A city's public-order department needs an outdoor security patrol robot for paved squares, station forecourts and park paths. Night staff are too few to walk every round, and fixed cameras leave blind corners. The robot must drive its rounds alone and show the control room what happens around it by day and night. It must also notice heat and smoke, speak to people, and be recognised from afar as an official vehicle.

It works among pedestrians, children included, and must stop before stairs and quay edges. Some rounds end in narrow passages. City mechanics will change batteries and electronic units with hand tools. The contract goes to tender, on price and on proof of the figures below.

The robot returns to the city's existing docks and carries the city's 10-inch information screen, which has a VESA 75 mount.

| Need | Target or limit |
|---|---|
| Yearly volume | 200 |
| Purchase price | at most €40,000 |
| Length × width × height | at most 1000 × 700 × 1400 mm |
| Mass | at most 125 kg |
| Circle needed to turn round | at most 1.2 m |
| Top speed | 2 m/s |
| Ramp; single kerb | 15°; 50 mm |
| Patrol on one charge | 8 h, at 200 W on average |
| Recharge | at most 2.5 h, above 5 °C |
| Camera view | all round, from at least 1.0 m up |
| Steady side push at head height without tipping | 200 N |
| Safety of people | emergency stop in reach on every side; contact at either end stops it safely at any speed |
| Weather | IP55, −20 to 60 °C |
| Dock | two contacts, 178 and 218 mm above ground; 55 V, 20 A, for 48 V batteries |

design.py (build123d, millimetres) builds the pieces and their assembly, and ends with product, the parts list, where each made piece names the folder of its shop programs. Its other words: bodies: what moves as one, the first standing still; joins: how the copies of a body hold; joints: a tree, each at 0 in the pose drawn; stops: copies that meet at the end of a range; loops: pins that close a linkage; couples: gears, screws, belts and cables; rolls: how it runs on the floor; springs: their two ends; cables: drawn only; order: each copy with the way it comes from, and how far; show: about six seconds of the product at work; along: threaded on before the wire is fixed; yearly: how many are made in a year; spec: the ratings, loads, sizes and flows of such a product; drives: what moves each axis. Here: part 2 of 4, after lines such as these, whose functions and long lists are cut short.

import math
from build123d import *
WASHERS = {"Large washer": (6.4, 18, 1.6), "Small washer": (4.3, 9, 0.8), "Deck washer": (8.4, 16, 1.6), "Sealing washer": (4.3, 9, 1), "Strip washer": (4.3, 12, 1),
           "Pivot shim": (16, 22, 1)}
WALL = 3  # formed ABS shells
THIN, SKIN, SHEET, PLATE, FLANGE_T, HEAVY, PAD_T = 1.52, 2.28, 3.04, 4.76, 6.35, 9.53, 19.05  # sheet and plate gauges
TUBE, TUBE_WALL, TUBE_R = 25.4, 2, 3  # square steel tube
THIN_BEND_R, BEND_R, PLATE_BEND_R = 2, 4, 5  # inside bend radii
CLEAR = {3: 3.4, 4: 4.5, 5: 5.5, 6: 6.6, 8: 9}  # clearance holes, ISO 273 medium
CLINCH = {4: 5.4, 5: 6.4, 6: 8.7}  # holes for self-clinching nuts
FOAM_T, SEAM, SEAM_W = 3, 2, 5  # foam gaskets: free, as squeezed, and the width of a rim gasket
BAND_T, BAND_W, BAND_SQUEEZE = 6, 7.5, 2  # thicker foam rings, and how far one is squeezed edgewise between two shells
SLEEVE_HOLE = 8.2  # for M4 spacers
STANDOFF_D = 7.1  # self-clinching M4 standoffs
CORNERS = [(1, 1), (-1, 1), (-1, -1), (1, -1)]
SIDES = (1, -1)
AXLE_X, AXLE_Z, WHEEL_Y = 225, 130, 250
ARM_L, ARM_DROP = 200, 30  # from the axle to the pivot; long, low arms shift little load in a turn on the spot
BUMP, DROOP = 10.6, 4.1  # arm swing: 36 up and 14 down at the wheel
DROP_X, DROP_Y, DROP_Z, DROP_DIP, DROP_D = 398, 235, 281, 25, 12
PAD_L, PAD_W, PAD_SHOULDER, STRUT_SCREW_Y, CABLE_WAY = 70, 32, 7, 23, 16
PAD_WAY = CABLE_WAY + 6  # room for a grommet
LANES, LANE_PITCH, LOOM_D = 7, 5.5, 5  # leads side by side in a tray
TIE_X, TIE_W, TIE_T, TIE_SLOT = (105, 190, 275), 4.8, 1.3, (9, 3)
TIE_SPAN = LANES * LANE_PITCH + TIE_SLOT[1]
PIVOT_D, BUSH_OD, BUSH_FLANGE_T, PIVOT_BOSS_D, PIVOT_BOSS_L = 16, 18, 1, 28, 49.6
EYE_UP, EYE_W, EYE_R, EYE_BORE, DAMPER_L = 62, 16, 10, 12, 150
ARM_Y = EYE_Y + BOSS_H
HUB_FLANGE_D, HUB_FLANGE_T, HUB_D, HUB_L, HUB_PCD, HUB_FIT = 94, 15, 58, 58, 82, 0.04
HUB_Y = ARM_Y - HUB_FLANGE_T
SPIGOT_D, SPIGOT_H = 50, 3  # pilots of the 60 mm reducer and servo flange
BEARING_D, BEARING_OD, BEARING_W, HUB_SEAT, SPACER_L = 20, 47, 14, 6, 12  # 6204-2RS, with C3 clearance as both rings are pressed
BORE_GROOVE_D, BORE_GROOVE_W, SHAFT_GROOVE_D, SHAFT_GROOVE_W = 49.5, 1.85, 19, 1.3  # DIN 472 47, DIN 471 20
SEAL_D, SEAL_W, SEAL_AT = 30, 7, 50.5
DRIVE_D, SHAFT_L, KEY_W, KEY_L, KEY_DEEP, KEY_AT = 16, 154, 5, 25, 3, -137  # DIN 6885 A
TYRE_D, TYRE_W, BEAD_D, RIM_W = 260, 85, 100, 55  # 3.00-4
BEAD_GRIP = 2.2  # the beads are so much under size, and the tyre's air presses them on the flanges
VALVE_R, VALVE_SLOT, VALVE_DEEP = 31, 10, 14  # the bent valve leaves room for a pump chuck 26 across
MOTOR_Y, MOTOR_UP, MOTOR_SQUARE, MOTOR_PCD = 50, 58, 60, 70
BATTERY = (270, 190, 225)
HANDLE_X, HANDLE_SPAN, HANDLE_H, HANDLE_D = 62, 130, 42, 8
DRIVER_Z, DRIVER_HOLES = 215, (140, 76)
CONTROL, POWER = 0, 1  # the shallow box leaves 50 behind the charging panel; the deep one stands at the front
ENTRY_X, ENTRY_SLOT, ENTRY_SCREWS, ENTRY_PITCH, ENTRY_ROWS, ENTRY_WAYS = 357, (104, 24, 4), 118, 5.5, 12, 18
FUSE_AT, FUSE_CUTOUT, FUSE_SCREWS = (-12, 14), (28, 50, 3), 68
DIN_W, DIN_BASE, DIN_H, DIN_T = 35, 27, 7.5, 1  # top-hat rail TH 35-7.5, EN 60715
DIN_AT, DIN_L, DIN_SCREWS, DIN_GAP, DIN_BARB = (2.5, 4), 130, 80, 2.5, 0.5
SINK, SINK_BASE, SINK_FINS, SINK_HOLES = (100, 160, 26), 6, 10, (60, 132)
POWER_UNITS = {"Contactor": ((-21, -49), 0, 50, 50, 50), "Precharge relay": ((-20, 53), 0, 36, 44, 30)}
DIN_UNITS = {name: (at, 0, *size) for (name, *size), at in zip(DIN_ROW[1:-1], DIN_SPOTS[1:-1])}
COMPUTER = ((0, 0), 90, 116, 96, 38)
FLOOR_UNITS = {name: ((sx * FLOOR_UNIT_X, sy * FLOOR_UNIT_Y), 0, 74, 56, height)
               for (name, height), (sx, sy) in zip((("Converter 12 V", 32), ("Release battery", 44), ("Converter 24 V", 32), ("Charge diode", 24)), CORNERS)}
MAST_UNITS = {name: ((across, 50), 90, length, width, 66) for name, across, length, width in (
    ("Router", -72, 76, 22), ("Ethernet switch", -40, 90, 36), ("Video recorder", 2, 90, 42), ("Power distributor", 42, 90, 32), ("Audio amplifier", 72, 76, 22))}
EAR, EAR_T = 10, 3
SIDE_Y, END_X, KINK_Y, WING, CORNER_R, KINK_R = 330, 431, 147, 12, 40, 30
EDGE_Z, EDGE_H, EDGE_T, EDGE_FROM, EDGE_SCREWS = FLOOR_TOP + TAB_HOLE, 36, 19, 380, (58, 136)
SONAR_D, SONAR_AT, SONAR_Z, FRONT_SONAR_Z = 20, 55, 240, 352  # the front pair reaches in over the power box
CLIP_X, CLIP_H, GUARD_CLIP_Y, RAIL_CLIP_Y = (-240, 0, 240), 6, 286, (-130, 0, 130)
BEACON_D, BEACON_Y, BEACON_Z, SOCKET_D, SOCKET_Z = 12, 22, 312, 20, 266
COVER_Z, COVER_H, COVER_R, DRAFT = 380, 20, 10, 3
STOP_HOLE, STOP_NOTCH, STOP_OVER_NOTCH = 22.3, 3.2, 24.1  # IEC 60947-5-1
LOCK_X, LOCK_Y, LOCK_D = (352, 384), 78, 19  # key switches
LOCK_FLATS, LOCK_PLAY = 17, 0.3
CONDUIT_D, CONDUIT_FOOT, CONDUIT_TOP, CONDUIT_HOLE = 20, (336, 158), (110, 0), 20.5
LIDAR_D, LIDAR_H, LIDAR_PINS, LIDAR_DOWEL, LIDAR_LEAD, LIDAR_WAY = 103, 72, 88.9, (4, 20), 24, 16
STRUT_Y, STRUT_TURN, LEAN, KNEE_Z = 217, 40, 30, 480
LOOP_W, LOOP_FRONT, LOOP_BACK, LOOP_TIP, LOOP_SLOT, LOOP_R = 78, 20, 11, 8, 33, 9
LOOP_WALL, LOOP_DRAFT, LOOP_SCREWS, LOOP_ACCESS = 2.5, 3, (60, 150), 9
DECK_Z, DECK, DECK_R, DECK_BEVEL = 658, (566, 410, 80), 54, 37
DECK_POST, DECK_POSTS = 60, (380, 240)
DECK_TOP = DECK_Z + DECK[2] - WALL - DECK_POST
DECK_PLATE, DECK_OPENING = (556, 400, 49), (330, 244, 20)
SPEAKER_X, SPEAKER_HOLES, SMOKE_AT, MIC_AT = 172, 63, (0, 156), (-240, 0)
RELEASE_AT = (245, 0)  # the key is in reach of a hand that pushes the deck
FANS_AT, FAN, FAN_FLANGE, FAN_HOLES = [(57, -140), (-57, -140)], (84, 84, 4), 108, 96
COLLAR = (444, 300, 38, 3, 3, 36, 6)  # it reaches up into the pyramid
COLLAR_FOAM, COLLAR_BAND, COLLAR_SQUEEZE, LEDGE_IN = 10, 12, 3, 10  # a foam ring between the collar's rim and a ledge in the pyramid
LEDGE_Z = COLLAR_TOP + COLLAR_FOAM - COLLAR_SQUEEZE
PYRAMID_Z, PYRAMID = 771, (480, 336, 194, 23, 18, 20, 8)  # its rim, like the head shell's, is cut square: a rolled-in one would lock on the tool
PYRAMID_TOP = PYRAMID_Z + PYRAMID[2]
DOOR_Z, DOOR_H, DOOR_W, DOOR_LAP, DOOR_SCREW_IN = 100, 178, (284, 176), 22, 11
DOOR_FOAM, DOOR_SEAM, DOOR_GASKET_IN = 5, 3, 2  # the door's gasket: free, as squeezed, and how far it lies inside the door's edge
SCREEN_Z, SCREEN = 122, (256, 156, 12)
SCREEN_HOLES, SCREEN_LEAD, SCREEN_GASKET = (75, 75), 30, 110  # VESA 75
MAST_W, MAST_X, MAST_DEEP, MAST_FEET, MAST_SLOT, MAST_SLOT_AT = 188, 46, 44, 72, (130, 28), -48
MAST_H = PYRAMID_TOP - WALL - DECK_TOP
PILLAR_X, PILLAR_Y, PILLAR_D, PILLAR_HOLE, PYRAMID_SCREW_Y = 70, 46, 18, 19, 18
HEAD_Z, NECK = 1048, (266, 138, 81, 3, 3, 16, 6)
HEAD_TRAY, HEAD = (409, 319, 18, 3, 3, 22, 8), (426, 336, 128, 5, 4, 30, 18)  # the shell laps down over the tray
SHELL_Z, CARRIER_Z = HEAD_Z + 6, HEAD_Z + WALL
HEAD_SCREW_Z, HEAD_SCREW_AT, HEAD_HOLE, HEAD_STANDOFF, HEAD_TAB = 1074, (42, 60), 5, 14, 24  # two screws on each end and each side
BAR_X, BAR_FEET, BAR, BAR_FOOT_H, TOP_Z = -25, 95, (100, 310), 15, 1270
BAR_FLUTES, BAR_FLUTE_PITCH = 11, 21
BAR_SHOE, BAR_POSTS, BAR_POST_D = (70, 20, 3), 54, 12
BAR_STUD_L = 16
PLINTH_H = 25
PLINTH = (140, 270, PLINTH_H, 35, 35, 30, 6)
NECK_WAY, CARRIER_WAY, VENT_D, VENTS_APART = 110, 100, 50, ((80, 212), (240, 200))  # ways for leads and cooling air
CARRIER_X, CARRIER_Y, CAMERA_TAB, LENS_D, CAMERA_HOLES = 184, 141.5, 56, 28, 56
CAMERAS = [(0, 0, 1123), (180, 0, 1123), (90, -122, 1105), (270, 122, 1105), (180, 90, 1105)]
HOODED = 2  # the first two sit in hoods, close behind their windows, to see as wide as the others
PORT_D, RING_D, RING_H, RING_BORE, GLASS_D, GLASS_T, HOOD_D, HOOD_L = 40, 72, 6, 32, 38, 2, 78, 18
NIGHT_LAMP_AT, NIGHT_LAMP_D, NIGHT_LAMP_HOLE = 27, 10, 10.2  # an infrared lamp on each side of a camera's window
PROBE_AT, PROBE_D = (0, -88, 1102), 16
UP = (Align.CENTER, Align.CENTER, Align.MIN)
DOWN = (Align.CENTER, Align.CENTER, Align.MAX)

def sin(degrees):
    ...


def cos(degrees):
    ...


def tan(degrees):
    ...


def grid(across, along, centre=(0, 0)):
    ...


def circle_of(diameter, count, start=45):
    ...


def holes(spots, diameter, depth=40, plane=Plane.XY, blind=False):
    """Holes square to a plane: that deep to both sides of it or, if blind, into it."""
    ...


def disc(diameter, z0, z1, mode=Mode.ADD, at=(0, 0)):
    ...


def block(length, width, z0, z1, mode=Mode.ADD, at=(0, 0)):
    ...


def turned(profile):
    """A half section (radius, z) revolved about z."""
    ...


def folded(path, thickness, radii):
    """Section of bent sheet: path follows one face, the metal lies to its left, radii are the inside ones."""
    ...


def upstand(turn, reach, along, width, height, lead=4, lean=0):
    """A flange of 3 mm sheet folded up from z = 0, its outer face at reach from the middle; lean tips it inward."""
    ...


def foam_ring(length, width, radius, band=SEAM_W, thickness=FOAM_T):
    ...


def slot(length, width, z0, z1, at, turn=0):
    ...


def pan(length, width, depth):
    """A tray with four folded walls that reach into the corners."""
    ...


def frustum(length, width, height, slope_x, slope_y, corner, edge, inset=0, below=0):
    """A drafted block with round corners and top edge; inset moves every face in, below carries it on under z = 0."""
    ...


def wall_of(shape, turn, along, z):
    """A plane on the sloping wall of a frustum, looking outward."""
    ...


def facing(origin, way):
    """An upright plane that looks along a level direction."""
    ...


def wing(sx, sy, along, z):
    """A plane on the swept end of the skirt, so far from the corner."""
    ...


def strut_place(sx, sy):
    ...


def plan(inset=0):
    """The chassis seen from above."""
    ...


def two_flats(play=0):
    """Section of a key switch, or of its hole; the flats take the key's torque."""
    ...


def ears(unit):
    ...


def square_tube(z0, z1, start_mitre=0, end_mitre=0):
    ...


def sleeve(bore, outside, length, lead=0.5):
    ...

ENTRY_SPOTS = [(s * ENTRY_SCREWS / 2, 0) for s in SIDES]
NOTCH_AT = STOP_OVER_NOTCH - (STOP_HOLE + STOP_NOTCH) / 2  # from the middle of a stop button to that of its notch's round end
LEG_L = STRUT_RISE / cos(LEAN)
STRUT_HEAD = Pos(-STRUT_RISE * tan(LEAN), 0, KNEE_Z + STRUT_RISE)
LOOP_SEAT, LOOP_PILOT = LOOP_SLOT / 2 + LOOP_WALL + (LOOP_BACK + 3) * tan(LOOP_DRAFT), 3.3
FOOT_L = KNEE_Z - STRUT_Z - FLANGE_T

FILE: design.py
def make_strut_foot():
    return square_tube(0, FOOT_L, 0, LEAN / 2)


def loop_screw_planes(y):
    return [facing((0, side * y, z), (0, side)) for side, z in zip(SIDES, LOOP_SCREWS)]


def make_strut_leg():
    with BuildPart() as leg:
        add(square_tube(0, LEG_L, -LEAN / 2, -LEAN))
        for plane in loop_screw_planes(TUBE / 2):
            holes([(0, 0)], LOOP_PILOT, 4, plane)
    return leg.part


LOOP_END = Plane((0, 0, LEG_L - 1), z_dir=(sin(LEAN), 0, cos(LEAN)))


def loop_body(inset=0):
    """The blue U that lies round a strut's leg; z runs up the leg from the knee, x looks outward."""
    long, deep = 2 * LEG_L, LOOP_BACK + LOOP_FRONT
    slot = LOOP_SLOT + 2 * inset + 2 * deep * tan(LOOP_DRAFT)
    with BuildPart() as body:
        with BuildSketch(Plane.YZ.offset(-LOOP_BACK)):
            with Locations((0, long / 2 - LOOP_TIP)):
                SlotOverall(long - 2 * inset, LOOP_W - 2 * inset, rotation=90)
        extrude(amount=deep - inset, taper=LOOP_DRAFT)
        with BuildSketch(Plane.ZY.offset(-LOOP_FRONT)):
            with Locations((long / 2 - LOOP_TIP, 0)):
                SlotOverall(long - LOOP_W + slot, slot)
        extrude(amount=deep, taper=LOOP_DRAFT, mode=Mode.SUBTRACT)
        fillet(body.edges().group_by(Axis.X)[-1], LOOP_R - inset)
        split(bisect_by=LOOP_END.offset(inset), keep=Keep.BOTTOM)
    return body.part


def loop_moulding():
    with BuildPart() as loop:
        add(loop_body())
        add(loop_body(LOOP_WALL), mode=Mode.SUBTRACT)
        with BuildSketch(Plane.YZ.offset(-LOOP_BACK)):
            Rectangle(TUBE + 3.4, LOOP_W)  # the knee passes here
        extrude(amount=LOOP_BACK + TUBE / 2 + 0.3, taper=3, mode=Mode.SUBTRACT)
        rib = (LOOP_SLOT - TUBE) / 2 + 1
        with BuildSketch(Plane.YZ.offset(-LOOP_BACK)):
            with Locations(*[spot for z in LOOP_SCREWS for spot in grid(TUBE + rib, 10, (0, z))]):
                Rectangle(rib, 1.6)  # ribs that bear on the tube
        extrude(amount=LOOP_BACK + 8, taper=0.5)
    return loop.part


def make_strut_loop():
    with BuildPart() as loop:
        add(loop_moulding())
        for plane in loop_screw_planes(LOOP_SEAT):
            holes([(0, 0)], CLEAR[4], 8, plane)
            holes([(0, 0)], LOOP_ACCESS, LOOP_W / 2, plane.offset(LOOP_W / 2 + 5), blind=True)
    return loop.part


WIRED = 3  # the rear left strut carries the Ethernet lead
STRUT_TOPS = [tuple((strut_place(*corner) * STRUT_HEAD * Pos(0, y, 0)).position)[:2] for corner in CORNERS for y in (0, STRUT_SCREW_Y, -STRUT_SCREW_Y)]
MAST_SCREWS, FAN_SCREWS = grid(2 * PILLAR_X, 2 * MAST_FEET), [p for at in FANS_AT for p in grid(FAN_HOLES, FAN_HOLES, at)]
SMOKE_UNIT, MIC_UNIT = (SMOKE_AT, 0, 70, 50, 34), (MIC_AT, 90, 30, 24, 16)


def make_deck_plate():
    grille = [(0, 0), *circle_of(22, 6), *circle_of(44, 12)]
    with BuildPart() as plate:
        with BuildSketch():
            RectangleRounded(*DECK_PLATE)
            with Locations(*FANS_AT):
                RectangleRounded(*FAN, mode=Mode.SUBTRACT)
        extrude(amount=PLATE)
        holes([STRUT_TOPS[3 * WIRED]], PAD_WAY)
        holes([*STRUT_TOPS[1::3], *STRUT_TOPS[2::3]], CLEAR[8])
        holes([*MAST_SCREWS, *grid(*DECK_POSTS)], CLINCH[6])
        holes([CONDUIT_TOP], CONDUIT_HOLE)
        holes([spot for s in SIDES for spot in grid(SPEAKER_HOLES, SPEAKER_HOLES, (s * SPEAKER_X, 0))], 3)
        holes([*ears(SMOKE_UNIT), *ears(MIC_UNIT), *FAN_SCREWS], 4)
        extrude(Pos(*RELEASE_AT) * two_flats(LOCK_PLAY), PLATE, mode=Mode.SUBTRACT)
        holes([(s * SPEAKER_X + x, y) for s in SIDES for x, y in grille], 6.5)  # the speakers sound downward, out of the rain
        holes([MIC_AT, *[(SMOKE_AT[0] + x, SMOKE_AT[1] + y) for x, y in grille[:7]]], 6.5)  # each unit closes its holes from above, on its own gasket
    return plate.part


def deck_body(inset=0, below=0):
    with BuildPart() as body:
        less = inset / cos(DRAFT) - below * tan(DRAFT)
        with BuildSketch(Plane.XY.offset(-below)):
            RectangleRounded(DECK[0] - 2 * less, DECK[1] - 2 * less, DECK_R - less)
        extrude(amount=DECK[2] - inset + below, taper=DRAFT)
        chamfer(body.edges().group_by(Axis.Z)[-1], DECK_BEVEL - 0.57 * inset)
        fillet([e for e in body.edges() if e.bounding_box().size.Z < 3 and e.center().Z > 1], 8 - inset)
    return body.part


def deck_opening():
    with BuildSketch() as opening:
        RectangleRounded(*DECK_OPENING)
    return opening.sketch


def make_deck_cover():
    with BuildPart() as cover:
        add(deck_body())
        add(deck_body(WALL, 1), mode=Mode.SUBTRACT)
        extrude(deck_opening(), DECK[2], mode=Mode.SUBTRACT)
        holes(grid(*DECK_POSTS), CLEAR[6], DECK[2] + 1)
    return cover.part


def make_deck_gasket():
    less = WALL + (DECK_TOP + BAND_T / 2 - DECK_Z) * tan(DRAFT) - BAND_SQUEEZE
    return foam_ring(DECK[0] - 2 * less, DECK[1] - 2 * less, DECK_R - less, BAND_W, BAND_T)


def shell(shape):
    """A formed cup, open at z = 0."""
    return frustum(*shape) - frustum(*shape, WALL, 1)


def make_collar():
    with BuildPart() as collar:
        add(shell(COLLAR))
        extrude(deck_opening(), COLLAR[2], mode=Mode.SUBTRACT)
        holes(grid(*DECK_POSTS), CLEAR[6], COLLAR[2] + 1)
    return collar.part


def round_collar(grow):
    """Length, width and corner radius of an outline so far outside the collar's rim."""
    return COLLAR[0] + 2 * grow, COLLAR[1] + 2 * grow, COLLAR[5] + grow


def make_collar_gasket():
    """It sticks under the pyramid's ledge; the collar's rim presses into it, dry."""
    return foam_ring(*round_collar((COLLAR_BAND - WALL) / 2), COLLAR_BAND, COLLAR_FOAM)


LEDGE = (*PYRAMID[:2], LEDGE_Z + 2 * WALL - PYRAMID_Z, *PYRAMID[3:])


def ledge_opening():
    with BuildSketch() as opening:
        RectangleRounded(*round_collar(-LEDGE_IN))
    return opening.sketch


def make_pyramid_ledge():
    """A formed frame, bonded into the pyramid's rim, which it stiffens."""
    with BuildPart() as ledge:
        add(frustum(*LEDGE, WALL))
        add(frustum(*LEDGE, 2 * WALL, 1), mode=Mode.SUBTRACT)
        extrude(ledge_opening(), LEDGE[2], mode=Mode.SUBTRACT)
    return ledge.part


# ---------------------------------------------------------------- mast, pyramid, neck and head

PILLARS, PYRAMID_SCREWS = grid(2 * PILLAR_X, 2 * PILLAR_Y), grid(2 * PILLAR_X, 2 * PYRAMID_SCREW_Y)
NECK_HOLES = {CLEAR[6]: PYRAMID_SCREWS, PILLAR_HOLE: PILLARS, NECK_WAY: [(0, 0)]}
DOOR_PLANE, SCREEN_PLANE = wall_of(PYRAMID, 0, 0, DOOR_Z), wall_of(PYRAMID, 180, 0, SCREEN_Z)


def make_mast_side():
    """The rear one carries the units, whose screws and sockets face the service door."""
    with BuildPart() as side:
        add(pan(MAST_W, MAST_H, MAST_DEEP))
        holes([spot for unit in MAST_UNITS.values() for spot in ears(unit)], CLINCH[4], 5)
        # Foot screws, the driver's way to them, nuts of the pillars and of the pyramid
        for way, y, diameter in ((-1, MAST_FEET, CLEAR[6]), (1, MAST_FEET, 13), (1, PILLAR_Y, CLINCH[6]), (1, PYRAMID_SCREW_Y, CLINCH[6])):
            holes([(s * y, 0) for s in SIDES], diameter, 5, Plane((0, way * MAST_H / 2, PILLAR_X - MAST_X), x_dir=(1, 0, 0), z_dir=(0, way, 0)))
        slot(*MAST_SLOT, 0, SHEET, (0, MAST_SLOT_AT))  # cable way
    return side.part


def door_corners(inset):
    slope = (DOOR_W[0] - DOOR_W[1]) / 2 / DOOR_H
    half = lambda v: sum(DOOR_W) / 4 - slope * v - inset * math.hypot(1, slope)
    return [(sx * half(sy * (DOOR_H / 2 - inset)), sy * (DOOR_H / 2 - inset)) for sx, sy in CORNERS]


def door_outline(inset=0):
    with BuildSketch() as outline:
        Polygon(*door_corners(inset), align=None)
        fillet(outline.vertices(), 10)
    return outline.sketch


DOOR_SCREWS = door_corners(DOOR_SCREW_IN + 2)


def make_door_gasket():
    """A narrow band, which the four corner screws can squeeze all round, with an eye round each spacer."""
    with BuildPart() as gasket:
        with BuildSketch() as band:
            add(door_outline(DOOR_GASKET_IN))
            add(door_outline(DOOR_GASKET_IN + SEAM_W), mode=Mode.SUBTRACT)
            with Locations(DOOR_SCREWS):
                Circle(SLEEVE_HOLE / 2 + SEAM_W)
            fillet(band.face().inner_wires()[0].vertices(), 2)
        extrude(amount=DOOR_FOAM)
        holes(DOOR_SCREWS, SLEEVE_HOLE)
    return gasket.part


def make_door_frame():
    with BuildPart() as frame:
        extrude(door_outline(5) - door_outline(DOOR_LAP), PLATE)
        holes(DOOR_SCREWS, 4)
    return frame.part


def make_service_door():
    with BuildPart() as door:
        extrude(door_outline(), SHEET)
        holes(DOOR_SCREWS, CLEAR[4])
    return door.part


def make_screen_gasket():
    return foam_ring(SCREEN_GASKET, SCREEN_GASKET, 14, 2 * SEAM_W)


def make_pyramid():
    with BuildPart() as pyramid:
        add(shell(PYRAMID))
        for diameter, spots in NECK_HOLES.items():
            holes(spots, diameter, 5, Plane.XY.offset(PYRAMID[2]))
        extrude(DOOR_PLANE * door_outline(DOOR_LAP), 6, both=True, mode=Mode.SUBTRACT)
        holes(DOOR_SCREWS, CLEAR[4], 6, DOOR_PLANE)
        holes(grid(*SCREEN_HOLES), CLEAR[4], 6, SCREEN_PLANE)
        holes([(0, 0)], SCREEN_LEAD, 6, SCREEN_PLANE)
    return pyramid.part


def make_neck():
    with BuildPart() as neck:
        add(shell(NECK))
        for diameter, spots in NECK_HOLES.items():
            holes(spots, diameter, 5, Plane.XY.offset(NECK[2]))
    return neck.part


PILLAR_L = CARRIER_Z - PYRAMID_TOP + WALL


def make_neck_pillar():
    """A spacer on a through screw. It passes freely through the shells, so that only metal is clamped, however thick they come out."""
    return turned(sleeve(CLEAR[6], PILLAR_D, PILLAR_L))


BAR_STUDS, VENTS = [(BAR_X, s * BAR_FEET) for s in SIDES], [p for apart in VENTS_APART for p in grid(*apart)]
GNSS_UNIT, NUT_WAY = ((108, 0), 90, 50, 46, 18), 12
TRAY_HOLES = {PILLAR_HOLE: PILLARS, NUT_WAY: ears(GNSS_UNIT), VENT_D + 1: VENTS, NECK_WAY: [(0, 0)]}


def make_head_tray():
    with BuildPart() as tray:
        add(shell(HEAD_TRAY))
        for diameter, spots in TRAY_HOLES.items():
            holes(spots, diameter, 5, Plane.XY.offset(HEAD_TRAY[2]))
    return tray.part


def make_neck_gasket():
    return foam_ring(*NECK[:2], NECK[5])


def make_head_gasket():
    """It lies round the tray's rim; the head screws draw the shell onto it."""
    grow = BAND_W - 0.7
    return foam_ring(HEAD_TRAY[0] + 2 * grow, HEAD_TRAY[1] + 2 * grow, HEAD_TRAY[5] + BAND_W, BAND_W, BAND_T)


def head_port(turn, along, z):
    return wall_of(HEAD, turn, along, z - SHELL_Z)


def camera_tab(turn, along, z):
    """The outer face of a camera's tab on the carrier."""
    return Plane(Rot(0, 0, turn) * facing((CARRIER_Y if turn % 180 else CARRIER_X, along, z - CARRIER_Z), (1, 0)).location)


CAMERA_SCREWS, NIGHT_LAMPS = [(0, s * CAMERA_HOLES / 2) for s in SIDES], [(s * NIGHT_LAMP_AT, 0) for s in SIDES]
HOOD_THREAD, HOOD_CORE = 8, 11
HEAD_SCREWS = [(turn, s * HEAD_SCREW_AT[turn % 180 > 0], HEAD_SCREW_Z) for turn in (0, 90, 180, 270) for s in SIDES]


def make_camera_carrier():
    """It backs the tray out to its rim; eight tabs lean with the shell's walls and take its screws."""
    short, behind = SHEET + BEND_R + 3, WALL + HEAD_STANDOFF - SHEET
    reach = [size / 2 + (SHELL_Z - CARRIER_Z) * tan(slope) - behind / cos(slope) for size, slope in zip(HEAD[:2], HEAD[3:5])]
    with BuildPart() as carrier:
        with BuildSketch():
            RectangleRounded(2 * (CARRIER_X - short), 2 * (CARRIER_Y - short), 10)
            RectangleRounded(2 * (reach[0] - short), 2 * HEAD_SCREW_AT[0] + HEAD_TAB + 6, 2)
            RectangleRounded(2 * HEAD_SCREW_AT[1] + HEAD_TAB + 24, 2 * (reach[1] - short), 5)
        extrude(amount=SHEET)
        for turn, along, z in CAMERAS[HOODED:]:
            upstand(turn, CARRIER_Y if turn % 180 else CARRIER_X, along, CAMERA_TAB, z - CARRIER_Z + CAMERA_HOLES / 2 + 6)
            holes([(0, 0)], LENS_D + 0.5, 5, camera_tab(turn, along, z))
            holes(CAMERA_SCREWS, 3, 5, camera_tab(turn, along, z))
        for turn, along, z in HEAD_SCREWS:
            side = turn % 180 > 0
            upstand(turn, reach[side], along, HEAD_TAB, z - CARRIER_Z + 10, lean=HEAD[3 + side])
            holes([(0, 0)], STANDOFF_D, 5, Plane(Pos(0, 0, SHELL_Z - CARRIER_Z) * head_port(turn, along, z).offset(-behind).location))
        holes(PILLARS, CLEAR[6], 5)
        holes([(0, 0)], CARRIER_WAY, 5)
        holes(VENTS, VENT_D + 0.5, 5)
        holes(ears(GNSS_UNIT), CLINCH[4], 5)
    return carrier.part


def head_body(inset=0, below=0):
    plinth = Pos(BAR_X, 0, HEAD[2]) * frustum(*PLINTH, inset, inset + 1)
    return frustum(*HEAD, inset, below) + plinth


BAR_LEAD = 12


def make_head_shell():
    with BuildPart() as head:
        add(head_body())
        add(head_body(WALL, 1), mode=Mode.SUBTRACT)
        for camera in CAMERAS:
            holes([(0, 0)], PORT_D, 6, head_port(*camera))
        for camera in CAMERAS[:HOODED]:
            holes(CAMERA_SCREWS, CLEAR[3], 6, head_port(*camera))
        for camera in CAMERAS[:4]:
            holes(NIGHT_LAMPS, CLEAR[3], 6, head_port(*camera))  # for the lamps' leads
        holes([(0, 0)], PROBE_D + 0.5, 6, head_port(*PROBE_AT))
        for place in HEAD_SCREWS:
            holes([(0, 0)], HEAD_HOLE, 6, head_port(*place))
        holes(BAR_STUDS, CLEAR[6], 5, Plane.XY.offset(HEAD[2] + PLINTH_H))
        holes([(BAR_X, 0)], BAR_LEAD, 5, Plane.XY.offset(HEAD[2] + PLINTH_H))
    return head.part


def make_thermal_ring():
    spigot, rim, bore, glass = (PORT_D - 0.2) / 2, RING_D / 2, RING_BORE / 2, (GLASS_D + 0.4) / 2
    floor = RING_H - GLASS_T - 1
    return turned([(bore, -WALL), (spigot - 0.5, -WALL), (spigot, 0.5 - WALL), (spigot, 0), (rim, 0), (rim, RING_H - 3), (rim - 3, RING_H),
                   (glass + 1, RING_H), (glass, RING_H - 1), (glass, floor), (bore, floor)])


def make_camera_ring():
    with BuildPart() as ring:
        add(make_thermal_ring())
        holes(NIGHT_LAMPS, NIGHT_LAMP_HOLE)
    return ring.part


def make_camera_hood():
    spigot, rim, bore = (PORT_D - 0.2) / 2, HOOD_D / 2, RING_BORE / 2 + 1
    with BuildPart() as hood:
        add(turned([(bore, -WALL), (spigot - 0.5, -WALL), (spigot, 0.5 - WALL), (spigot, 0), (rim, 0), (rim, HOOD_L - 1.5), (rim - 1.5, HOOD_L),
                    (PORT_D / 2 + 0.5, HOOD_L), (PORT_D / 2, HOOD_L - 0.5), (PORT_D / 2, HOOD_L - WALL - 1), (bore, HOOD_L - WALL - 1)]))
        for diameter, depth in ((3, HOOD_THREAD), (2.5, HOOD_CORE)):
            holes(CAMERA_SCREWS, diameter, depth, Plane((0, 0, 0), x_dir=(1, 0, 0), z_dir=(0, 0, -1)), blind=True)
        holes(NIGHT_LAMPS, CLEAR[3])
    return hood.part


# ---------------------------------------------------------------- bought fasteners

HEADS = {"ISO4762": {3: (5.5, 3, 2.5), 4: (7, 4, 3), 5: (8.5, 5, 4), 6: (10, 6, 5), 8: (13, 8, 6)},  # diameter, height, socket
         "ISO7380": {3: (5.7, 1.65, 2), 4: (7.6, 2.2, 2.5), 5: (9.5, 2.75, 3), 6: (10.5, 3.3, 4), 8: (14, 4.4, 5)},
         "ISO10642": {4: (8.96, 2.48, 2.5)}, "TAPPING": {4.2: (8, 3.1, 3)}}
SCREWS = {"Hub screw": ("ISO4762", 6, 35), "Motor screw": ("ISO4762", 5, 16), "Damper screw": ("ISO4762", 8, 25), "Wheel screw": ("ISO4762", 8, 20),
          "Rim screw": ("ISO4762", 5, 12), "Driver screw": ("ISO7380", 3, 6), "Unit screw": ("ISO7380", 4, 8), "Sink screw": ("ISO7380", 4, 8),
          "Floor screw": ("ISO7380", 6, 16), "Lid screw": ("ISO7380", 4, 12), "Entry screw": ("ISO7380", 4, 12), "Board screw": ("ISO7380", 3, 6),
          "Bridge screw": ("ISO7380", 6, 12), "Skirt screw": ("ISO7380", 5, 8), "Edge screw": ("ISO7380", 5, 12), "Panel screw": ("ISO7380", 4, 10),
          "Strip screw": ("ISO10642", 4, 16), "Hatch screw": ("ISO7380", 6, 16), "Seat screw": ("ISO7380", 5, 20), "Lidar screw": ("ISO4762", 6, 20),
          "Strut screw": ("ISO4762", 8, 20), "Loop screw": ("TAPPING", 4.2, 13), "Deck screw": ("ISO7380", 8, 16), "Speaker screw": ("ISO7380", 3, 6),
          "Mast screw": ("ISO7380", 6, 12), "Collar screw": ("ISO7380", 6, 16), "Screen screw": ("ISO7380", 4, 10), "Door screw": ("ISO7380", 4, 16),
          "Carrier screw": ("ISO4762", 6, 100), "Camera screw": ("ISO7380", 3, 6), "Hood screw": ("ISO7380", 3, 12), "Head screw": ("ISO7380", 4, 12),
          "Computer screw": ("ISO7380", 4, 12), "Fuse screw": ("ISO7380", 4, 8), "Fan screw": ("ISO7380", 4, 8), "Rail screw": ("ISO7380", 4, 8),
          "Pyramid screw": ("ISO7380", 6, 16)}


def hexagon(across_flats, z0, z1, mode=Mode.ADD):
    with BuildSketch(Plane.XY.offset(z0), mode=Mode.PRIVATE) as section:
        RegularPolygon(across_flats / 2, 6, major_radius=False)
    extrude(section.sketch, z1 - z0, mode=mode)


def screw(name):
    standard, d, length = SCREWS[name]
    head, high, socket = HEADS[standard][d]
    r, big = d / 2, head / 2
    profile = {"ISO4762": [(r, 0), (big, 0), (big, high), (0, high)], "ISO10642": [(r, -high), (big, 0), (0, 0)]}.get(
        standard, [(r, 0), (big, 0), (big, 0.3 * high), (0.65 * big, high), (0, high)])
    top = profile[-1][1]
    with BuildPart() as part:
        add(turned([(0, -length), (r, -length), *profile]))
        hexagon(socket, top - 0.6 * high, top, Mode.SUBTRACT)
    return part.part


def nut(d, across_flats, high):
    with BuildPart() as part:
        hexagon(across_flats, 0, high)
        holes([(0, 0)], d)
    return part.part


def tube(bore, outside, z0, z1):
    return turned([(bore / 2, z0), (outside / 2, z0), (outside / 2, z1), (bore / 2, z1)])


def pin(diameter, length):
    with BuildPart() as part:
        disc(diameter, 0, length)
        chamfer(part.edges().filter_by(GeomType.CIRCLE), 0.4)
    return part.part


def washer(name):
    bore, outside, thickness = WASHERS[name]
    return tube(bore, outside, 0, thickness)


def clinch_nut(d):
    shank, (body, high) = CLINCH[d], {4: (7.9, 2), 5: (8.7, 2), 6: (11, 4)}[d]
    return turned([(d / 2, -0.9), (shank / 2, -0.9), (shank / 2, 0), (body / 2, 0), (body / 2, high), (d / 2, high)])


def standoff(d, across_flats, length, stud):
    with BuildPart() as part:
        hexagon(across_flats, 0, length)
        disc(d, -stud, 0)
        disc(d, length - min(3 * d, 12, length - 3), length, Mode.SUBTRACT)
    return part.part


def shoulder_screw(d, length, thread, thread_l, head, high, socket):
    with BuildPart() as part:
        disc(thread, -thread_l, 0)
        disc(d - 0.03, 0, length)
        disc(head, length, length + high)
        hexagon(socket, length + 0.4 * high, length + high, Mode.SUBTRACT)
    return part.part


def make_bore_circlip():
    with BuildPart() as ring:
        add(tube(40.7, BORE_GROOVE_D, 0, 1.75))
        block(7.3, BEARING_OD / 2, -1, 3, Mode.SUBTRACT, at=(0, -BEARING_OD / 2))
    return ring.part


def make_shaft_circlip():
    inner, back, lug, gap, eye = SHAFT_GROOVE_D / 2, 2.6, 4, 3.6, 2
    out = (gap + lug) / 2
    with BuildPart() as ring:
        with BuildSketch() as flat:
            with Locations((0, 0.2 * back)):
                Circle(inner + 0.8 * back)
            with Locations(*[(s * out, -0.6 * inner) for s in SIDES]):
                Rectangle(lug, inner + lug, align=(Align.CENTER, Align.MAX))
            Circle(inner + lug, mode=Mode.INTERSECT)
            Circle(inner, mode=Mode.SUBTRACT)
            Rectangle(gap, inner + 2 * lug, align=(Align.CENTER, Align.MAX), mode=Mode.SUBTRACT)
            fillet(flat.vertices(), 0.15 * back)
        extrude(amount=1.2)
        holes([(s * out, -math.sqrt((inner + lug - eye) ** 2 - out**2)) for s in SIDES], eye)
    return ring.part


def make_parallel_key():
    with BuildPart() as key:
        with BuildSketch():
            SlotOverall(KEY_L, KEY_W)
        extrude(amount=KEY_W)
    return key.part


def make_pivot_bush():
    return turned([(8.02, -11), (BUSH_OD / 2, -11), (BUSH_OD / 2, 0), (12, 0), (12, BUSH_FLANGE_T), (8.02, BUSH_FLANGE_T)])


def grommet(hole, bore, wall):
    """It lines a hole in a wall that lies under z = 0."""
    flange, lip = hole + 5, 2
    with BuildPart() as ring:
        disc(flange, 0, lip)
        disc(flange, -wall - lip, -wall)
        fillet(ring.edges(), 0.4 * lip)
        disc(hole, -wall, 0)
        holes([(0, 0)], bore)
        fillet(ring.edges().filter_by(GeomType.CIRCLE).filter_by(lambda e: abs(e.radius - bore / 2) < 0.01), 0.2 * lip)
    return ring.part


def make_top_grommet():
    """It closes the strut round the Ethernet lead."""
    bore, plug, flange = 2.75, CABLE_WAY / 2, CABLE_WAY / 2 + 2.5
    return turned([(bore, -HEAVY), (plug, -HEAVY), (plug, 0), (flange, 0), (flange, 2), (bore, 2)])


def make_edge_trim():
    lip = 1.5
    with BuildPart() as trim:
        for grow, z0, z1, mode in ((6, 0, lip, Mode.ADD), (0, -SHEET, 0, Mode.ADD), (6, -SHEET - lip, -SHEET, Mode.ADD), (-2 * lip, -SHEET - lip, lip, Mode.SUBTRACT)):
            with BuildSketch(Plane.XY.offset(z0)):
                SlotOverall(*[side + grow for side in MAST_SLOT])
            extrude(amount=z1 - z0, mode=mode)
    return trim.part


def make_cable_clip():
    with BuildPart() as clip:
        block(20, 20, 0, 2)
        block(8, 9, 2, CLIP_H + 4)
        holes([(0, 0)], 4.4, 5, Plane((0, 0, CLIP_H), x_dir=(0, 1, 0), z_dir=(1, 0, 0)))
    return clip.part


def make_cable_tie():
    """Drawn tight round the loom and the tray's floor, whose underside is z = 0."""
    inside = (TIE_SPAN - TIE_SLOT[1], THIN + LOOM_D)
    with BuildPart() as tie:
        with BuildSketch(Plane.YZ):
            with Locations((0, inside[1] / 2)):
                RectangleRounded(*[side + 2 * TIE_T for side in inside], TIE_T)
                Rectangle(*inside, mode=Mode.SUBTRACT)
        extrude(amount=TIE_W / 2, both=True)
        block(8, 7, inside[1], inside[1] + 5, at=(0, inside[0] / 2 - 2))  # its head
    return tie.part


def make_hub_seal():
    r, big = SEAL_D / 2, BEARING_OD / 2
    return turned([(r, 0), (big, 0), (big, SEAL_W), (big - 2, SEAL_W), (big - 2, 2), (r + 2, 2), (r + 2, SEAL_W - 1), (r, SEAL_W - 1)])


# ---------------------------------------------------------------- bought drive parts

REDUCER_AXIS = MOTOR_Y - HUB_Y
MOTOR_SCREWS = circle_of(MOTOR_PCD, 4)
REDUCER_TOP = Plane((0, MOTOR_UP, REDUCER_AXIS), x_dir=(1, 0, 0), z_dir=(0, 1, 0))
MOTOR_SHAFT, STATOR_L, BRAKE_L, ENCODER_L, MOTOR_PLUG_Z = 14, 72, 32, 26, 84

def make_reducer_housing():
    with BuildPart() as case:
        disc(SPIGOT_D - 0.04, 0, SPIGOT_H - 0.3)
        disc(HUB_FLANGE_D, -12, 0)
        disc(64, REDUCER_AXIS + 30, -12)  # two planetary stages
        block(64, 64, REDUCER_AXIS - 32, REDUCER_AXIS + 32)  # bevel stage
        with Locations(REDUCER_TOP):
            Cylinder(27, 30, align=DOWN)
            Box(MOTOR_SQUARE, MOTOR_SQUARE, 10, align=DOWN)
        disc(30.2, REDUCER_AXIS - 14, SPIGOT_H, Mode.SUBTRACT)
        disc(48.2, -30.05, -13.95, Mode.SUBTRACT)
        holes([(0, 0)], 36.2, 8.1, REDUCER_TOP.offset(-11.95), blind=True)
        holes([(0, 0)], 24.2, MOTOR_UP, REDUCER_TOP, blind=True)
        holes([(0, 0)], SPIGOT_D + 0.04, SPIGOT_H + 0.5, REDUCER_TOP, blind=True)
        holes(MOTOR_SCREWS, 5, 10, REDUCER_TOP, blind=True)
        holes(circle_of(HUB_PCD, 4), 6, 12, blind=True)
    return case.part


def make_reducer_output():
    with BuildPart() as output:
        disc(30, REDUCER_AXIS - 13, 0)
        disc(48, -30, -14)  # planet carrier, between its bearings
        disc(DRIVE_D, -36, 0, Mode.SUBTRACT)
        block(KEY_W, 2 * 2.3, -36, 0, Mode.SUBTRACT, at=(0, DRIVE_D / 2))
    return output.part


def make_reducer_input():
    with BuildPart() as pinion:
        disc(24, 15.2 - MOTOR_UP, -SPIGOT_H - 1)
        disc(36, -20, -12)
        disc(MOTOR_SHAFT, -32, 0, Mode.SUBTRACT)
        block(4.6, KEY_W, -32, 0, Mode.SUBTRACT, at=(MOTOR_SHAFT / 2, 0))
    return pinion.part


def make_motor_stator():
    with BuildPart() as case:
        with BuildSketch():
            RectangleRounded(MOTOR_SQUARE, MOTOR_SQUARE, 4)
        extrude(amount=7)
        disc(SPIGOT_D, -SPIGOT_H, 0)
        disc(58, 7, STATOR_L)
        disc(35, 8, STATOR_L - 6, Mode.SUBTRACT)
        holes([(0, 0)], MOTOR_SHAFT + 0.1, STATOR_L + 1)
        holes(MOTOR_SCREWS, CLEAR[5], 8)
    return case.part


def make_motor_rotor():
    with BuildPart() as rotor:
        disc(MOTOR_SHAFT, -30, STATOR_L + BRAKE_L + 12)
        disc(34, 8.05, STATOR_L - 6.05)
        block(4, KEY_W, -28, -8, at=(MOTOR_SHAFT / 2, 0))  # its key
    return rotor.part


def make_motor_brake():
    with BuildPart() as brake:
        add(tube(MOTOR_SHAFT + 0.1, 56, STATOR_L, STATOR_L + BRAKE_L))
        block(16, 20, MOTOR_PLUG_Z - 8, MOTOR_PLUG_Z + 8, at=(-34, 0))  # socket for the one hybrid lead
    return brake.part


def make_motor_encoder():
    low = STATOR_L + BRAKE_L
    with BuildPart() as encoder:
        disc(56, low, low + ENCODER_L)
        chamfer(encoder.edges().group_by(Axis.Z)[-1], 4)
        disc(MOTOR_SHAFT + 0.1, low, low + 14, Mode.SUBTRACT)
    return encoder.part


def damper_length(swing):
    up = ARM_DROP + EYE_UP
    x, z = ARM_L * cos(swing) - up * sin(swing), ARM_L * sin(swing) + up * cos(swing)
    return math.hypot(ARM_L - x, up + DAMPER_L - z)


CLOSES, OPENS = DAMPER_L - damper_length(BUMP), damper_length(-DROOP) - DAMPER_L
SPRING_SEAT, SPRING_L, SPRING_D, SPRING_WIRE, SPRING_COILS, GLAND_Z = 18, 86, 42, 4.5, 7, 61  # from the rod's eye


def damper_eye(z, toward):
    with Locations(Location((0, 0, z), (90, 0, 0))):
        Cylinder(EYE_R, EYE_W - 2.2)
    disc(12, *sorted((z + toward * 7, z + toward * SPRING_SEAT)))
    holes([(0, z)], EYE_BORE + 0.05, EYE_W, Plane.XZ)


def make_damper_sleeve():
    """The screw clamps it tight, and the eye turns on it."""
    bore, journal, flange = 4.1, EYE_BORE / 2, 8
    return turned([(bore, 0), (flange, 0), (flange, 1), (journal, 1), (journal, EYE_W - 1), (flange, EYE_W - 1), (flange, EYE_W), (bore, EYE_W)])


def make_damper_body():
    with BuildPart() as body:
        damper_eye(DAMPER_L, -1)
        disc(26, GLAND_Z, DAMPER_L - SPRING_SEAT)
        disc(SPRING_D + 2, SPRING_SEAT + SPRING_L, SPRING_SEAT + SPRING_L + 6)  # preload collar
        disc(20.1, GLAND_Z + 6, DAMPER_L - SPRING_SEAT - 2, Mode.SUBTRACT)
        disc(10.1, GLAND_Z, GLAND_Z + 6, Mode.SUBTRACT)
    return body.part


def make_damper_rod():
    piston = GLAND_Z + 6 + OPENS
    with BuildPart() as rod:
        damper_eye(0, 1)
        disc(SPRING_D + 2, SPRING_SEAT - 4, SPRING_SEAT)
        disc(10, SPRING_SEAT, piston)
        disc(20, piston, piston + 7)
    return rod.part


def make_bump_stop():
    return tube(10, 24, SPRING_SEAT, GLAND_Z - CLOSES)


def make_damper_spring():
    rise, radius = SPRING_L - SPRING_WIRE, (SPRING_D - SPRING_WIRE) / 2
    with BuildPart() as spring:
        with BuildLine() as coil:
            Helix(rise / SPRING_COILS, rise, radius, center=(0, 0, SPRING_WIRE / 2))
        with BuildSketch(Plane(coil.line @ 0, z_dir=coil.line % 0)):
            Circle(SPRING_WIRE / 2)
        sweep(is_frenet=True)
    return spring.part


def make_tyre():
    middle, tall, tread = (TYRE_D + BEAD_D) / 4, (TYRE_D - BEAD_D) / 2, 8
    r = 0.47 * tall
    with BuildPart() as tyre:
        with BuildSketch(Plane.XZ):
            with Locations((middle, 0)):
                RectangleRounded(tall, TYRE_W, r)
            with Locations((BEAD_D / 2 + 8, 0)):
                Rectangle(16, RIM_W)
            with Locations((middle, 0)):
                RectangleRounded(tall - 2 * tread, TYRE_W - 14, r - tread, mode=Mode.SUBTRACT)  # the air in its inner tube
            with Locations(*[(BEAD_D / 2 + 4, s * RIM_W) for s in SIDES]):
                Rectangle(16, RIM_W, mode=Mode.SUBTRACT)
            for side in SIDES:
                for turn in (7, 25, 43):  # shallow ribs, which scrub easily in a turn
                    with Locations((TYRE_D / 2 - r + r * cos(turn), side * (TYRE_W / 2 - r + r * sin(turn)))):
                        Rectangle(5, 2.5, rotation=side * turn, mode=Mode.SUBTRACT)
        revolve(axis=Axis.Z)
        add(tube(BEAD_D - BEAD_GRIP, BEAD_D + 2, -RIM_W / 2, RIM_W / 2))
        with Locations(Location((VALVE_R, 0, 9), (0, 90, 0))):  # angled valve
            Cylinder(3.5, BEAD_D / 2 - VALVE_R + 4, align=UP)
        disc(8, 5, 30, at=(VALVE_R, 0))
    return tyre.part


# ---------------------------------------------------------------- bought electrical units

SOCKET_DEEP = 4
UNITS = {**POWER_UNITS, **DIN_UNITS, **FLOOR_UNITS, **MAST_UNITS, "Smoke sensor": SMOKE_UNIT, "Microphone": MIC_UNIT, "GNSS receiver": GNSS_UNIT, "Navigation computer": COMPUTER}
# Keyed sockets or terminals: how many along the unit, and how many across
SOCKETS = {"Contactor": (3, 2), "Precharge relay": (1, 3), "Terminal block": (8, 2),
           "Converter 24 V": (3, 1), "Converter 12 V": (2, 1), "Release battery": (3, 1), "Charge diode": (6, 1), "Navigation computer": (1, 4),
           "Video recorder": (3, 2), "Router": (3, 1), "Ethernet switch": (5, 2), "Power distributor": (4, 2), "Audio amplifier": (5, 1),
           "Smoke sensor": (1, 1), "Microphone": (1, 1), "GNSS receiver": (1, 1)}
SOCKETS_OFF_CENTRE = {"Navigation computer": 36}  # above the chassis board
FINS = {"Converter 24 V": 3, "Converter 12 V": 3, "Charge diode": 3}
DRIVER, DRIVER_SOCKETS = (124, 96, 36), {"control": 42, "minus": 14, "plus": -14, "CAN": -42}


def socket_pitch(name):
    return [min(18, size / count) for size, count in zip(UNITS[name][2:4], SOCKETS[name])]


def sockets(name):
    """Places of a unit's sockets on its top."""
    (along, across), (dx, dy) = SOCKETS[name], socket_pitch(name)
    return [(SOCKETS_OFF_CENTRE.get(name, 0) + (i - (along - 1) / 2) * dx, (j - (across - 1) / 2) * dy) for i in range(along) for j in range(across)]


def cased(name):
    """A cased unit on two screw ears."""
    length, width, height = UNITS[name][2:]
    with BuildPart() as case:
        with BuildSketch():
            RectangleRounded(length, width, 3)
        extrude(amount=height)
        block(length + 2 * EAR, min(width - 6, 24), 0, EAR_T)
        holes([(s * (length + EAR) / 2, 0) for s in SIDES], CLEAR[4], 5)
        for spot in sockets(name):
            block(min(9, socket_pitch(name)[0] - 3), 11, height - SOCKET_DEEP, height, Mode.SUBTRACT, at=spot)
        for k in range(FINS.get(name, 0)):
            for side in SIDES:
                block(length, 3, height - 8, height, Mode.SUBTRACT, at=(0, side * (width / 2 - 6 - 6 * k)))
    return case.part


def make_din_rail():
    half = [(DIN_BASE / 2, 0), (DIN_BASE / 2, DIN_H - DIN_T), (DIN_W / 2, DIN_H - DIN_T)]
    with BuildPart() as rail:
        extrude(Plane.YZ * folded([*[(-y, z) for y, z in half[::-1]], *half], DIN_T, [0.8] * 4), DIN_L / 2, both=True)
        holes([(s * DIN_SCREWS / 2, 0) for s in SIDES], CLEAR[4], 5)
    return rail.part


def din_module(width, height, depth):
    """A case whose foot snaps over the rail's flanges; its back lies on z = 0."""
    flange = DIN_H - DIN_GAP
    with BuildPart() as case:
        block(width, height, 0, depth)
        chamfer(case.edges().filter_by(Axis.X).group_by(Axis.Z)[-1], depth / 8)
        block(width, DIN_W - 2 * DIN_BARB, 0, flange, Mode.SUBTRACT)
        block(width, DIN_W, flange - DIN_T, flange, Mode.SUBTRACT)
    return case.part


def make_terminal_block():
    width, height, depth = DIN_UNITS["Terminal block"][2:]
    with BuildPart() as terminals:
        add(din_module(width, height, depth))
        for spot in sockets("Terminal block"):
            block(7, 11, depth - SOCKET_DEEP, depth, Mode.SUBTRACT, at=spot)
    return terminals.part


RELAY_TIERS = (63, 75, 87)  # rows of terminals on a relay's top and bottom, from its back


def din_relay(name):
    width, height, depth = DIN_UNITS[name][2:]
    with BuildPart() as relay:
        add(din_module(width, height, depth))
        with Locations(*[(0, side * height / 2, tier) for side in SIDES for tier in RELAY_TIERS]):
            Box(width - 4, 2 * SOCKET_DEEP, 9, mode=Mode.SUBTRACT)
    return relay.part


FUSE_BACK, FUSE_CAP, FUSE_TERMINALS = 15, 14, (-9, 0, 9)
FUSE_END = Plane((0, 0.3 - FUSE_CUTOUT[1] / 2, 5 - FUSE_BACK), x_dir=(1, 0, 0), z_dir=(0, -1, 0))


def make_fuse_holder():
    """Its flange seals on the lid at z = 0; the fuses lie under the cap, the terminals inside the box."""
    length, width, radius = FUSE_CUTOUT
    with BuildPart() as holder:
        for size, z0, z1 in (((length - 0.6, width - 0.6), -FUSE_BACK, 0), ((length + 8, FUSE_SCREWS + 12), 0, EAR_T), ((length + 4, width + 4), EAR_T, FUSE_CAP)):
            with BuildSketch(Plane.XY.offset(z0)):
                RectangleRounded(*size, radius)
            extrude(amount=z1 - z0)
        holes([(0, s * FUSE_SCREWS / 2) for s in SIDES], CLEAR[4], 5)
        holes([(u, 0) for u in FUSE_TERMINALS[::2]], 6, SOCKET_DEEP, FUSE_END, blind=True)
        holes([(FUSE_TERMINALS[1], 0)], 6, SOCKET_DEEP, Plane(Rot(0, 0, 180) * FUSE_END.location), blind=True)
    return holder.part


def make_heat_sink():
    """Its base lies on z = 0."""
    width, length, height = SINK
    with BuildPart() as sink:
        block(width, length, -SINK_BASE, 0)
        for k in range(SINK_FINS):
            block(2, length, -height, -SINK_BASE, at=((k + 0.5) * width / SINK_FINS - width / 2, 0))
        holes([*ears(COMPUTER), *grid(*SINK_HOLES)], 4, SINK_BASE)
    return sink.part


FAN_DEEP, FILTER_T = 32, 10


def make_filter_fan():
    """Its flange seals under the deck plate at z = 0; the louvred cover under the filter mat pulls off."""
    side, bore, hub = FAN[0] - 1, FAN[0] - 7, 32
    with BuildPart() as fan:
        for size, z0, z1 in ((side, -FILTER_T, FAN_DEEP), (FAN_FLANGE, -EAR_T, 0)):
            with BuildSketch(Plane.XY.offset(z0)):
                RectangleRounded(size, size, FAN[2])
            extrude(amount=z1 - z0)
        add(tube(hub, bore, 0, FAN_DEEP), mode=Mode.SUBTRACT)
        with Locations(*[Rot(0, 0, 360 * k / 7) * Pos((hub + bore) / 4 - 2, 0, FAN_DEEP / 2) * Rot(40, 0, 0) for k in range(7)]):
            Box((bore - hub) / 2, 16, 1.5)
        for k in range(-4, 5):
            block(side - 12, 5, -FILTER_T, 3 - FILTER_T, Mode.SUBTRACT, at=(0, 8 * k))
        holes(grid(FAN_HOLES, FAN_HOLES), CLEAR[4], 5)
    return fan.part


def make_servo_driver():
    length, width, height = DRIVER
    with BuildPart() as driver:
        block(DRIVER_HOLES[0] + 12, width, 0, EAR_T)
        block(length, width, EAR_T, height)
        holes(grid(*DRIVER_HOLES), CLEAR[3], 5)
        for k in range(-5, 6):
            block(5, width, height - 8, height, Mode.SUBTRACT, at=(10 * k, 0))
        for side in SIDES:  # sealed sockets: a motor at each end, the others on top
            holes([(0, 0)], 12, SOCKET_DEEP, facing((side * length / 2, 0, height / 2), (side, 0)), blind=True)
        holes([(x, 0) for x in DRIVER_SOCKETS.values()], 12, SOCKET_DEEP, facing((0, width / 2, height / 2), (0, 1)), blind=True)
    return driver.part


BATTERY_SOCKETS, BATTERY_SOCKET_H = {"load": (-118, 11), "charge": (118, -62), "enable": (118, 62), "CAN": (118, 14)}, 8


def battery_handle():
    """Folded flat toward +x about its two hinge blocks."""
    half, reach = HANDLE_SPAN / 2, HANDLE_H - HANDLE_D / 2
    with BuildPart() as handle:
        with BuildLine(Plane.XY.offset(HANDLE_D / 2 + 1)) as bow:
            FilletPolyline((0, -half), (reach, -half), (reach, half), (0, half), radius=1.5 * HANDLE_D)
        with BuildSketch(Plane(bow.line @ 0, z_dir=bow.line % 0)):
            Circle(HANDLE_D / 2)
        sweep()
        for side in SIDES:
            block(2 * HANDLE_D, 2 * HANDLE_D, 0, HANDLE_D + 2, at=(0, side * half))
    return handle.part


def make_battery():
    top = BATTERY[2]
    with BuildPart() as pack:
        block(*BATTERY[:2], 0, top)
        fillet(pack.edges(), 5)
        for turn in (0, 180):
            add(Rot(0, 0, turn) * Pos(HANDLE_X, 0, top) * battery_handle())
        for at in BATTERY_SOCKETS.values():
            disc(22, top, top + BATTERY_SOCKET_H, at=at)
        holes(BATTERY_SOCKETS.values(), 16, SOCKET_DEEP, Plane.XY.offset(top + BATTERY_SOCKET_H), blind=True)
    return pack.part


ENTRY_T, ENTRY_BORE, EDGE_SEAT = 7, 6.5, 4.5
ENTRIES = [(ENTRY_PITCH * (k - (ENTRY_WAYS - 1) / 2), ENTRY_ROWS * (k % 2 - 0.5)) for k in range(ENTRY_WAYS)]
SPARE_ENTRIES = [(CONTROL, 1), (CONTROL, 3), (CONTROL, 7), (CONTROL, 15), (CONTROL, 17), (POWER, 12), (POWER, 15)]


def make_cable_entry():
    with BuildPart() as plate:
        with BuildSketch():
            RectangleRounded(ENTRY_SCREWS + 14, ENTRY_SLOT[1] + 12, 5)
        extrude(amount=ENTRY_T)
        holes(ENTRIES, ENTRY_BORE)
        holes(ENTRY_SPOTS, CLEAR[4])
    return plate.part


def make_safety_edge():
    """A rubber switch profile with two ridges, bent to the end of the skirt."""
    t, h = EDGE_T, EDGE_H / 2
    with BuildPart() as edge:
        path = Wire([e for e in plan().edges() if e.center().X > END_X / 2])
        start, way = path @ 0, path % 0
        out = Vector(0, math.copysign(1, start.Y), 0)
        with BuildSketch(Plane(start, x_dir=out, z_dir=way)) as section:
            Polygon((0, -h), (t, 3 - h), (t, -7), (t - 5, -5), (t - 5, 5), (t, 7), (t, h - 5), (0, h), align=None) if way.cross(out).Z > 0 else Polygon(
                (0, h), (0, -h), (t, 5 - h), (t, -7), (t - 5, -5), (t - 5, 5), (t, 7), (t, h - 3), align=None)
            fillet([v for v in section.vertices() if v.X > t - 1], 2.5)
        sweep(path=path)
        split(bisect_by=Plane.YZ.offset(EDGE_FROM), keep=Keep.TOP)
        for sy in SIDES:
            for along in EDGE_SCREWS:
                holes([(0, 0)], CLEAR[5], 10, wing(1, sy, along, 0))
                holes([(0, 0)], 10.5, t + 1 - EDGE_SEAT, wing(1, sy, along, 0).offset(t + 1), blind=True)
    return edge.part


# Fittings held in a hole by their own nut: thread, pitch, head diameter and height, length behind, bore
KEY_SWITCHES = {"Reset key switch": (LOCK_D, 1, 22, 3, 32, 0), "Power key switch": (LOCK_D, 1, 28, 3, 32, 0), "Brake release key switch": (LOCK_D, 1, 22, 3, 32, 0)}
FITTINGS = {**KEY_SWITCHES, "Docking receiver": (BEACON_D, 1, 15, 2, 35, 0), "Charge socket": (SOCKET_D, 1, 25, 5, 32, 0), "Ultrasonic sensor": (SONAR_D, 1, 24, 2, 35, 0),
            "Conduit fitting": (20, 1.5, 26, 14, 12, 13), "Climate probe": (PROBE_D, 1, 28, 12, 14, 0), "Drop sensor": (DROP_D, 1, 15, 2, 30, 0), "Filter vent": (VENT_D, 1.5, 58, 4, 12, 0)}


def fitting(name):
    d, _, head, high, length, bore = FITTINGS[name]
    with BuildPart() as part:
        add(turned([(bore / 2, -length), (d / 2, -length), (d / 2, 0), (head / 2, 0), (head / 2, high - 1), (head / 2 - 1.5, high), (bore / 2, high)]))
        if name in KEY_SWITCHES:  # the flats, the seam round the lock's plug, and the keyway behind its shutter
            for side in SIDES:
                block(2, d, -length, 0, Mode.SUBTRACT, at=(side * (LOCK_FLATS / 2 + 1), 0))
            add(tube(13, 14, high - 0.5, high), mode=Mode.SUBTRACT)
            block(2, 8, high - 1, high, Mode.SUBTRACT)
    return part.part


def make_filter_vent():
    """A hollow fitting, closed by a filter mat behind a grille."""
    d, _, _, high, length, _ = FITTINGS["Filter vent"]
    with BuildPart() as vent:
        add(fitting("Filter vent"))
        disc(d - 5, -length, -1, Mode.SUBTRACT)
        for k in range(-3, 4):
            slot(2 * math.sqrt((d / 2 - 2) ** 2 - (6 * k) ** 2), 4, high - 2, high, (0, 6 * k))
    return vent.part


def fitting_nut(name):
    return nut(FITTINGS[name][0], FITTINGS[name][0] + 4, 4)


STOP_D, STOP_BEZEL, STOP_THREAD, STOP_NUT_H, STOP_STEM = 22, 30, 13, 6, 18.2
STOP_SEAL_T, STOP_SEAM = 1, 0.8  # its flat seal: free, and as squeezed
STOP_CASE_D, STOP_DEEP, STOP_SOCKETS, STOP_SOCKET_Z = 38, 55, (6, -6), -47


def make_stop_body():
    with BuildPart() as body:
        disc(STOP_BEZEL, 0, 11)
        disc(STOP_D, -STOP_THREAD, 0)
        disc(STOP_NOTCH - 0.3, -WALL, -STOP_SEAM, at=(0, NOTCH_AT))  # the lug in the cover's notch takes the twist of release
        disc(STOP_STEM, 5, 11, Mode.SUBTRACT)
    return body.part


def make_stop_head():
    """A flat mushroom with a raised rim."""
    with BuildPart() as head:
        add(turned([(0, 10), (STOP_STEM / 2, 10), (STOP_STEM / 2, 18), (20, 24), (20, 37), (0, 37)]))
        fillet(head.edges().group_by(Axis.Z)[-1], 3.5)
        add(turned([(0, 36), (13, 36), (15, 37), (0, 37)]), mode=Mode.SUBTRACT)
    return head.part


def make_stop_nut():
    with BuildPart() as ring:
        add(tube(STOP_D, STOP_BEZEL, -STOP_NUT_H, 0))
        holes(circle_of(STOP_BEZEL, 12, 0), 2.9)
    return ring.part


def make_stop_contacts():
    """Three contacts in a sealed case, with two sockets that look toward the robot's middle."""
    with BuildPart() as contacts:
        disc(STOP_CASE_D, -STOP_DEEP, -STOP_THREAD)
        chamfer(contacts.edges(), 1.5)
        holes([(u, STOP_SOCKET_Z) for u in STOP_SOCKETS], 8, SOCKET_DEEP, facing((0, -STOP_CASE_D / 2, 0), (0, -1)), blind=True)
    return contacts.part


def make_ring_terminal():
    with BuildPart() as terminal:
        disc(9, 0, 0.8)
        block(14, 5, 0, 0.8, at=(7, 0))
        block(9, 5, 0, 5, at=(13.5, 0))
        holes([(0, 0)], 4.3)
    return terminal.part


def make_lidar_body():
    with BuildPart() as lidar:
        disc(LIDAR_D, 0, LIDAR_H)
        fillet(lidar.edges().group_by(Axis.Z)[-1], 6)
        add(tube(LIDAR_D - 10, LIDAR_D + 2, 18, 56), mode=Mode.SUBTRACT)
        disc(6, 0, 10, Mode.SUBTRACT)
        holes([(0, LIDAR_PINS / 2)], 4.05, 6)
        with BuildSketch():
            with Locations((0, -LIDAR_PINS / 2)):
                SlotOverall(5.5, 4.05, rotation=90)
        extrude(amount=6, mode=Mode.SUBTRACT)
    return lidar.part


def make_speaker():
    """The cone looks along +z."""
    with BuildPart() as speaker:
        with BuildSketch(Plane.XY.offset(-2)):
            RectangleRounded(78, 78, 8)
        extrude(amount=2)
        add(turned([(0, -34), (25, -34), (25, -20), (20, -20), (36, -2), (0, -2)]))
        add(turned([(0, 0), (0, -9), (10, -13), (33, 0)]), mode=Mode.SUBTRACT)
        holes(grid(SPEAKER_HOLES, SPEAKER_HOLES), 4, 3)
    return speaker.part


SCREEN_GLASS = (SCREEN[0] - 12, SCREEN[1] - 12)


def make_screen_case():
    with BuildPart() as case:
        with BuildSketch():
            RectangleRounded(*SCREEN[:2], 7)
        extrude(amount=SCREEN[2])
        chamfer(case.edges().group_by(Axis.Z)[-1], 1.5)
        block(*[side + 2.4 for side in SCREEN_GLASS], SCREEN[2] - 2, SCREEN[2], Mode.SUBTRACT)
        disc(SCREEN_LEAD - 2, -SEAM - 10, 0)
        for at in grid(*SCREEN_HOLES):
            disc(10, -SEAM, 0, at=at)
        holes(grid(*SCREEN_HOLES), 4, 6)
    return case.part


def make_screen_glass():
    with BuildPart() as glass:
        block(*SCREEN_GLASS, SCREEN[2] - 2, SCREEN[2] - 0.5)
    return glass.part


CAMERA_L = 46


def make_camera():
    with BuildPart() as camera:
        block(44, 44, -CAMERA_L, 0)
        chamfer(camera.edges().filter_by(Axis.Z), 1.5)
        block(20, CAMERA_HOLES + 10, -EAR_T, 0)
        disc(LENS_D, 0, 20)
        disc(16, 18, 20, Mode.SUBTRACT)
        holes(CAMERA_SCREWS, CLEAR[3], 5)
    return camera.part


BAR_Z = SHELL_Z + HEAD[2] + PLINTH_H
BAR_LENS_Z, BAR_MIDDLE = BAR_FOOT_H + 5, 25


def make_light_bar_base():
    with BuildPart() as base:
        with BuildSketch(Plane.XY.offset(BAR_FOOT_H)):
            RectangleRounded(BAR[0] - 4, BAR[1] - 4, 38)
        extrude(amount=BAR_LENS_Z - BAR_FOOT_H)
        for side in SIDES:
            block(*BAR_SHOE[:2], 0, BAR_SHOE[2], at=(0, side * BAR_FEET))
            disc(6, -BAR_STUD_L, 0, at=(0, side * BAR_FEET))  # steel stud, moulded in
        for at in grid(BAR_POSTS, 2 * BAR_FEET):
            disc(BAR_POST_D, BAR_SHOE[2], BAR_FOOT_H, at=at)
        disc(BAR_LEAD + 8, 0, BAR_FOOT_H)  # lead-through
    return base.part


def light_bar_lens(y0, y1):
    with BuildPart() as lens:
        add(Pos(0, 0, BAR_LENS_Z) * frustum(*BAR, TOP_Z - BAR_Z - BAR_LENS_Z, 4, 4, 40, 10))
        block(2 * BAR[0], y1 - y0, 0, 100, Mode.INTERSECT, at=(0, (y0 + y1) / 2))
        with GridLocations(BAR[0], BAR_FLUTE_PITCH, 2, BAR_FLUTES):  # flutes between the lamp cells
            Box(8, 2, 100, align=UP, mode=Mode.SUBTRACT)
    return lens.part


# ---------------------------------------------------------------- places

OVER, ROUND = Rot(180, 0, 0), Rot(0, 0, 180)
BOTH_WAYS = [Location(), ROUND]


def on(plane, spots=((0, 0),), z=0, turn=Location()):
    """Places on a plane, z above it."""
    base = plane.location if isinstance(plane, Plane) else plane
    return [base * Pos(*spot, z) * turn for spot in spots]


def on_each(planes, *where, **how):
    return [place for plane in planes for place in on(plane, *where, **how)]


def level(spots, z, turn=Location()):
    return on(Plane.XY, spots, z, turn)


def across(x, z, y, spots=((0, 0),), turn=Location()):
    """Places at the four corners, looking outward along y."""
    return on_each([facing((sx * x, 0, z), (0, sy)) for sx, sy in CORNERS], spots, y, turn)


def axles(y, spots=((0, 0),), turn=Location()):
    return across(AXLE_X, AXLE_Z, y, spots, turn)


def copies(piece, places):
    return [place * piece for place in places]


EYE_Z = AXLE_Z + EYE_UP
ARMS = [p if sx * sy > 0 else p * Pos(0, 0, HEAVY) * Rot(0, 180, 0) for p, (sx, sy) in zip(axles(ARM_Y), CORNERS)]
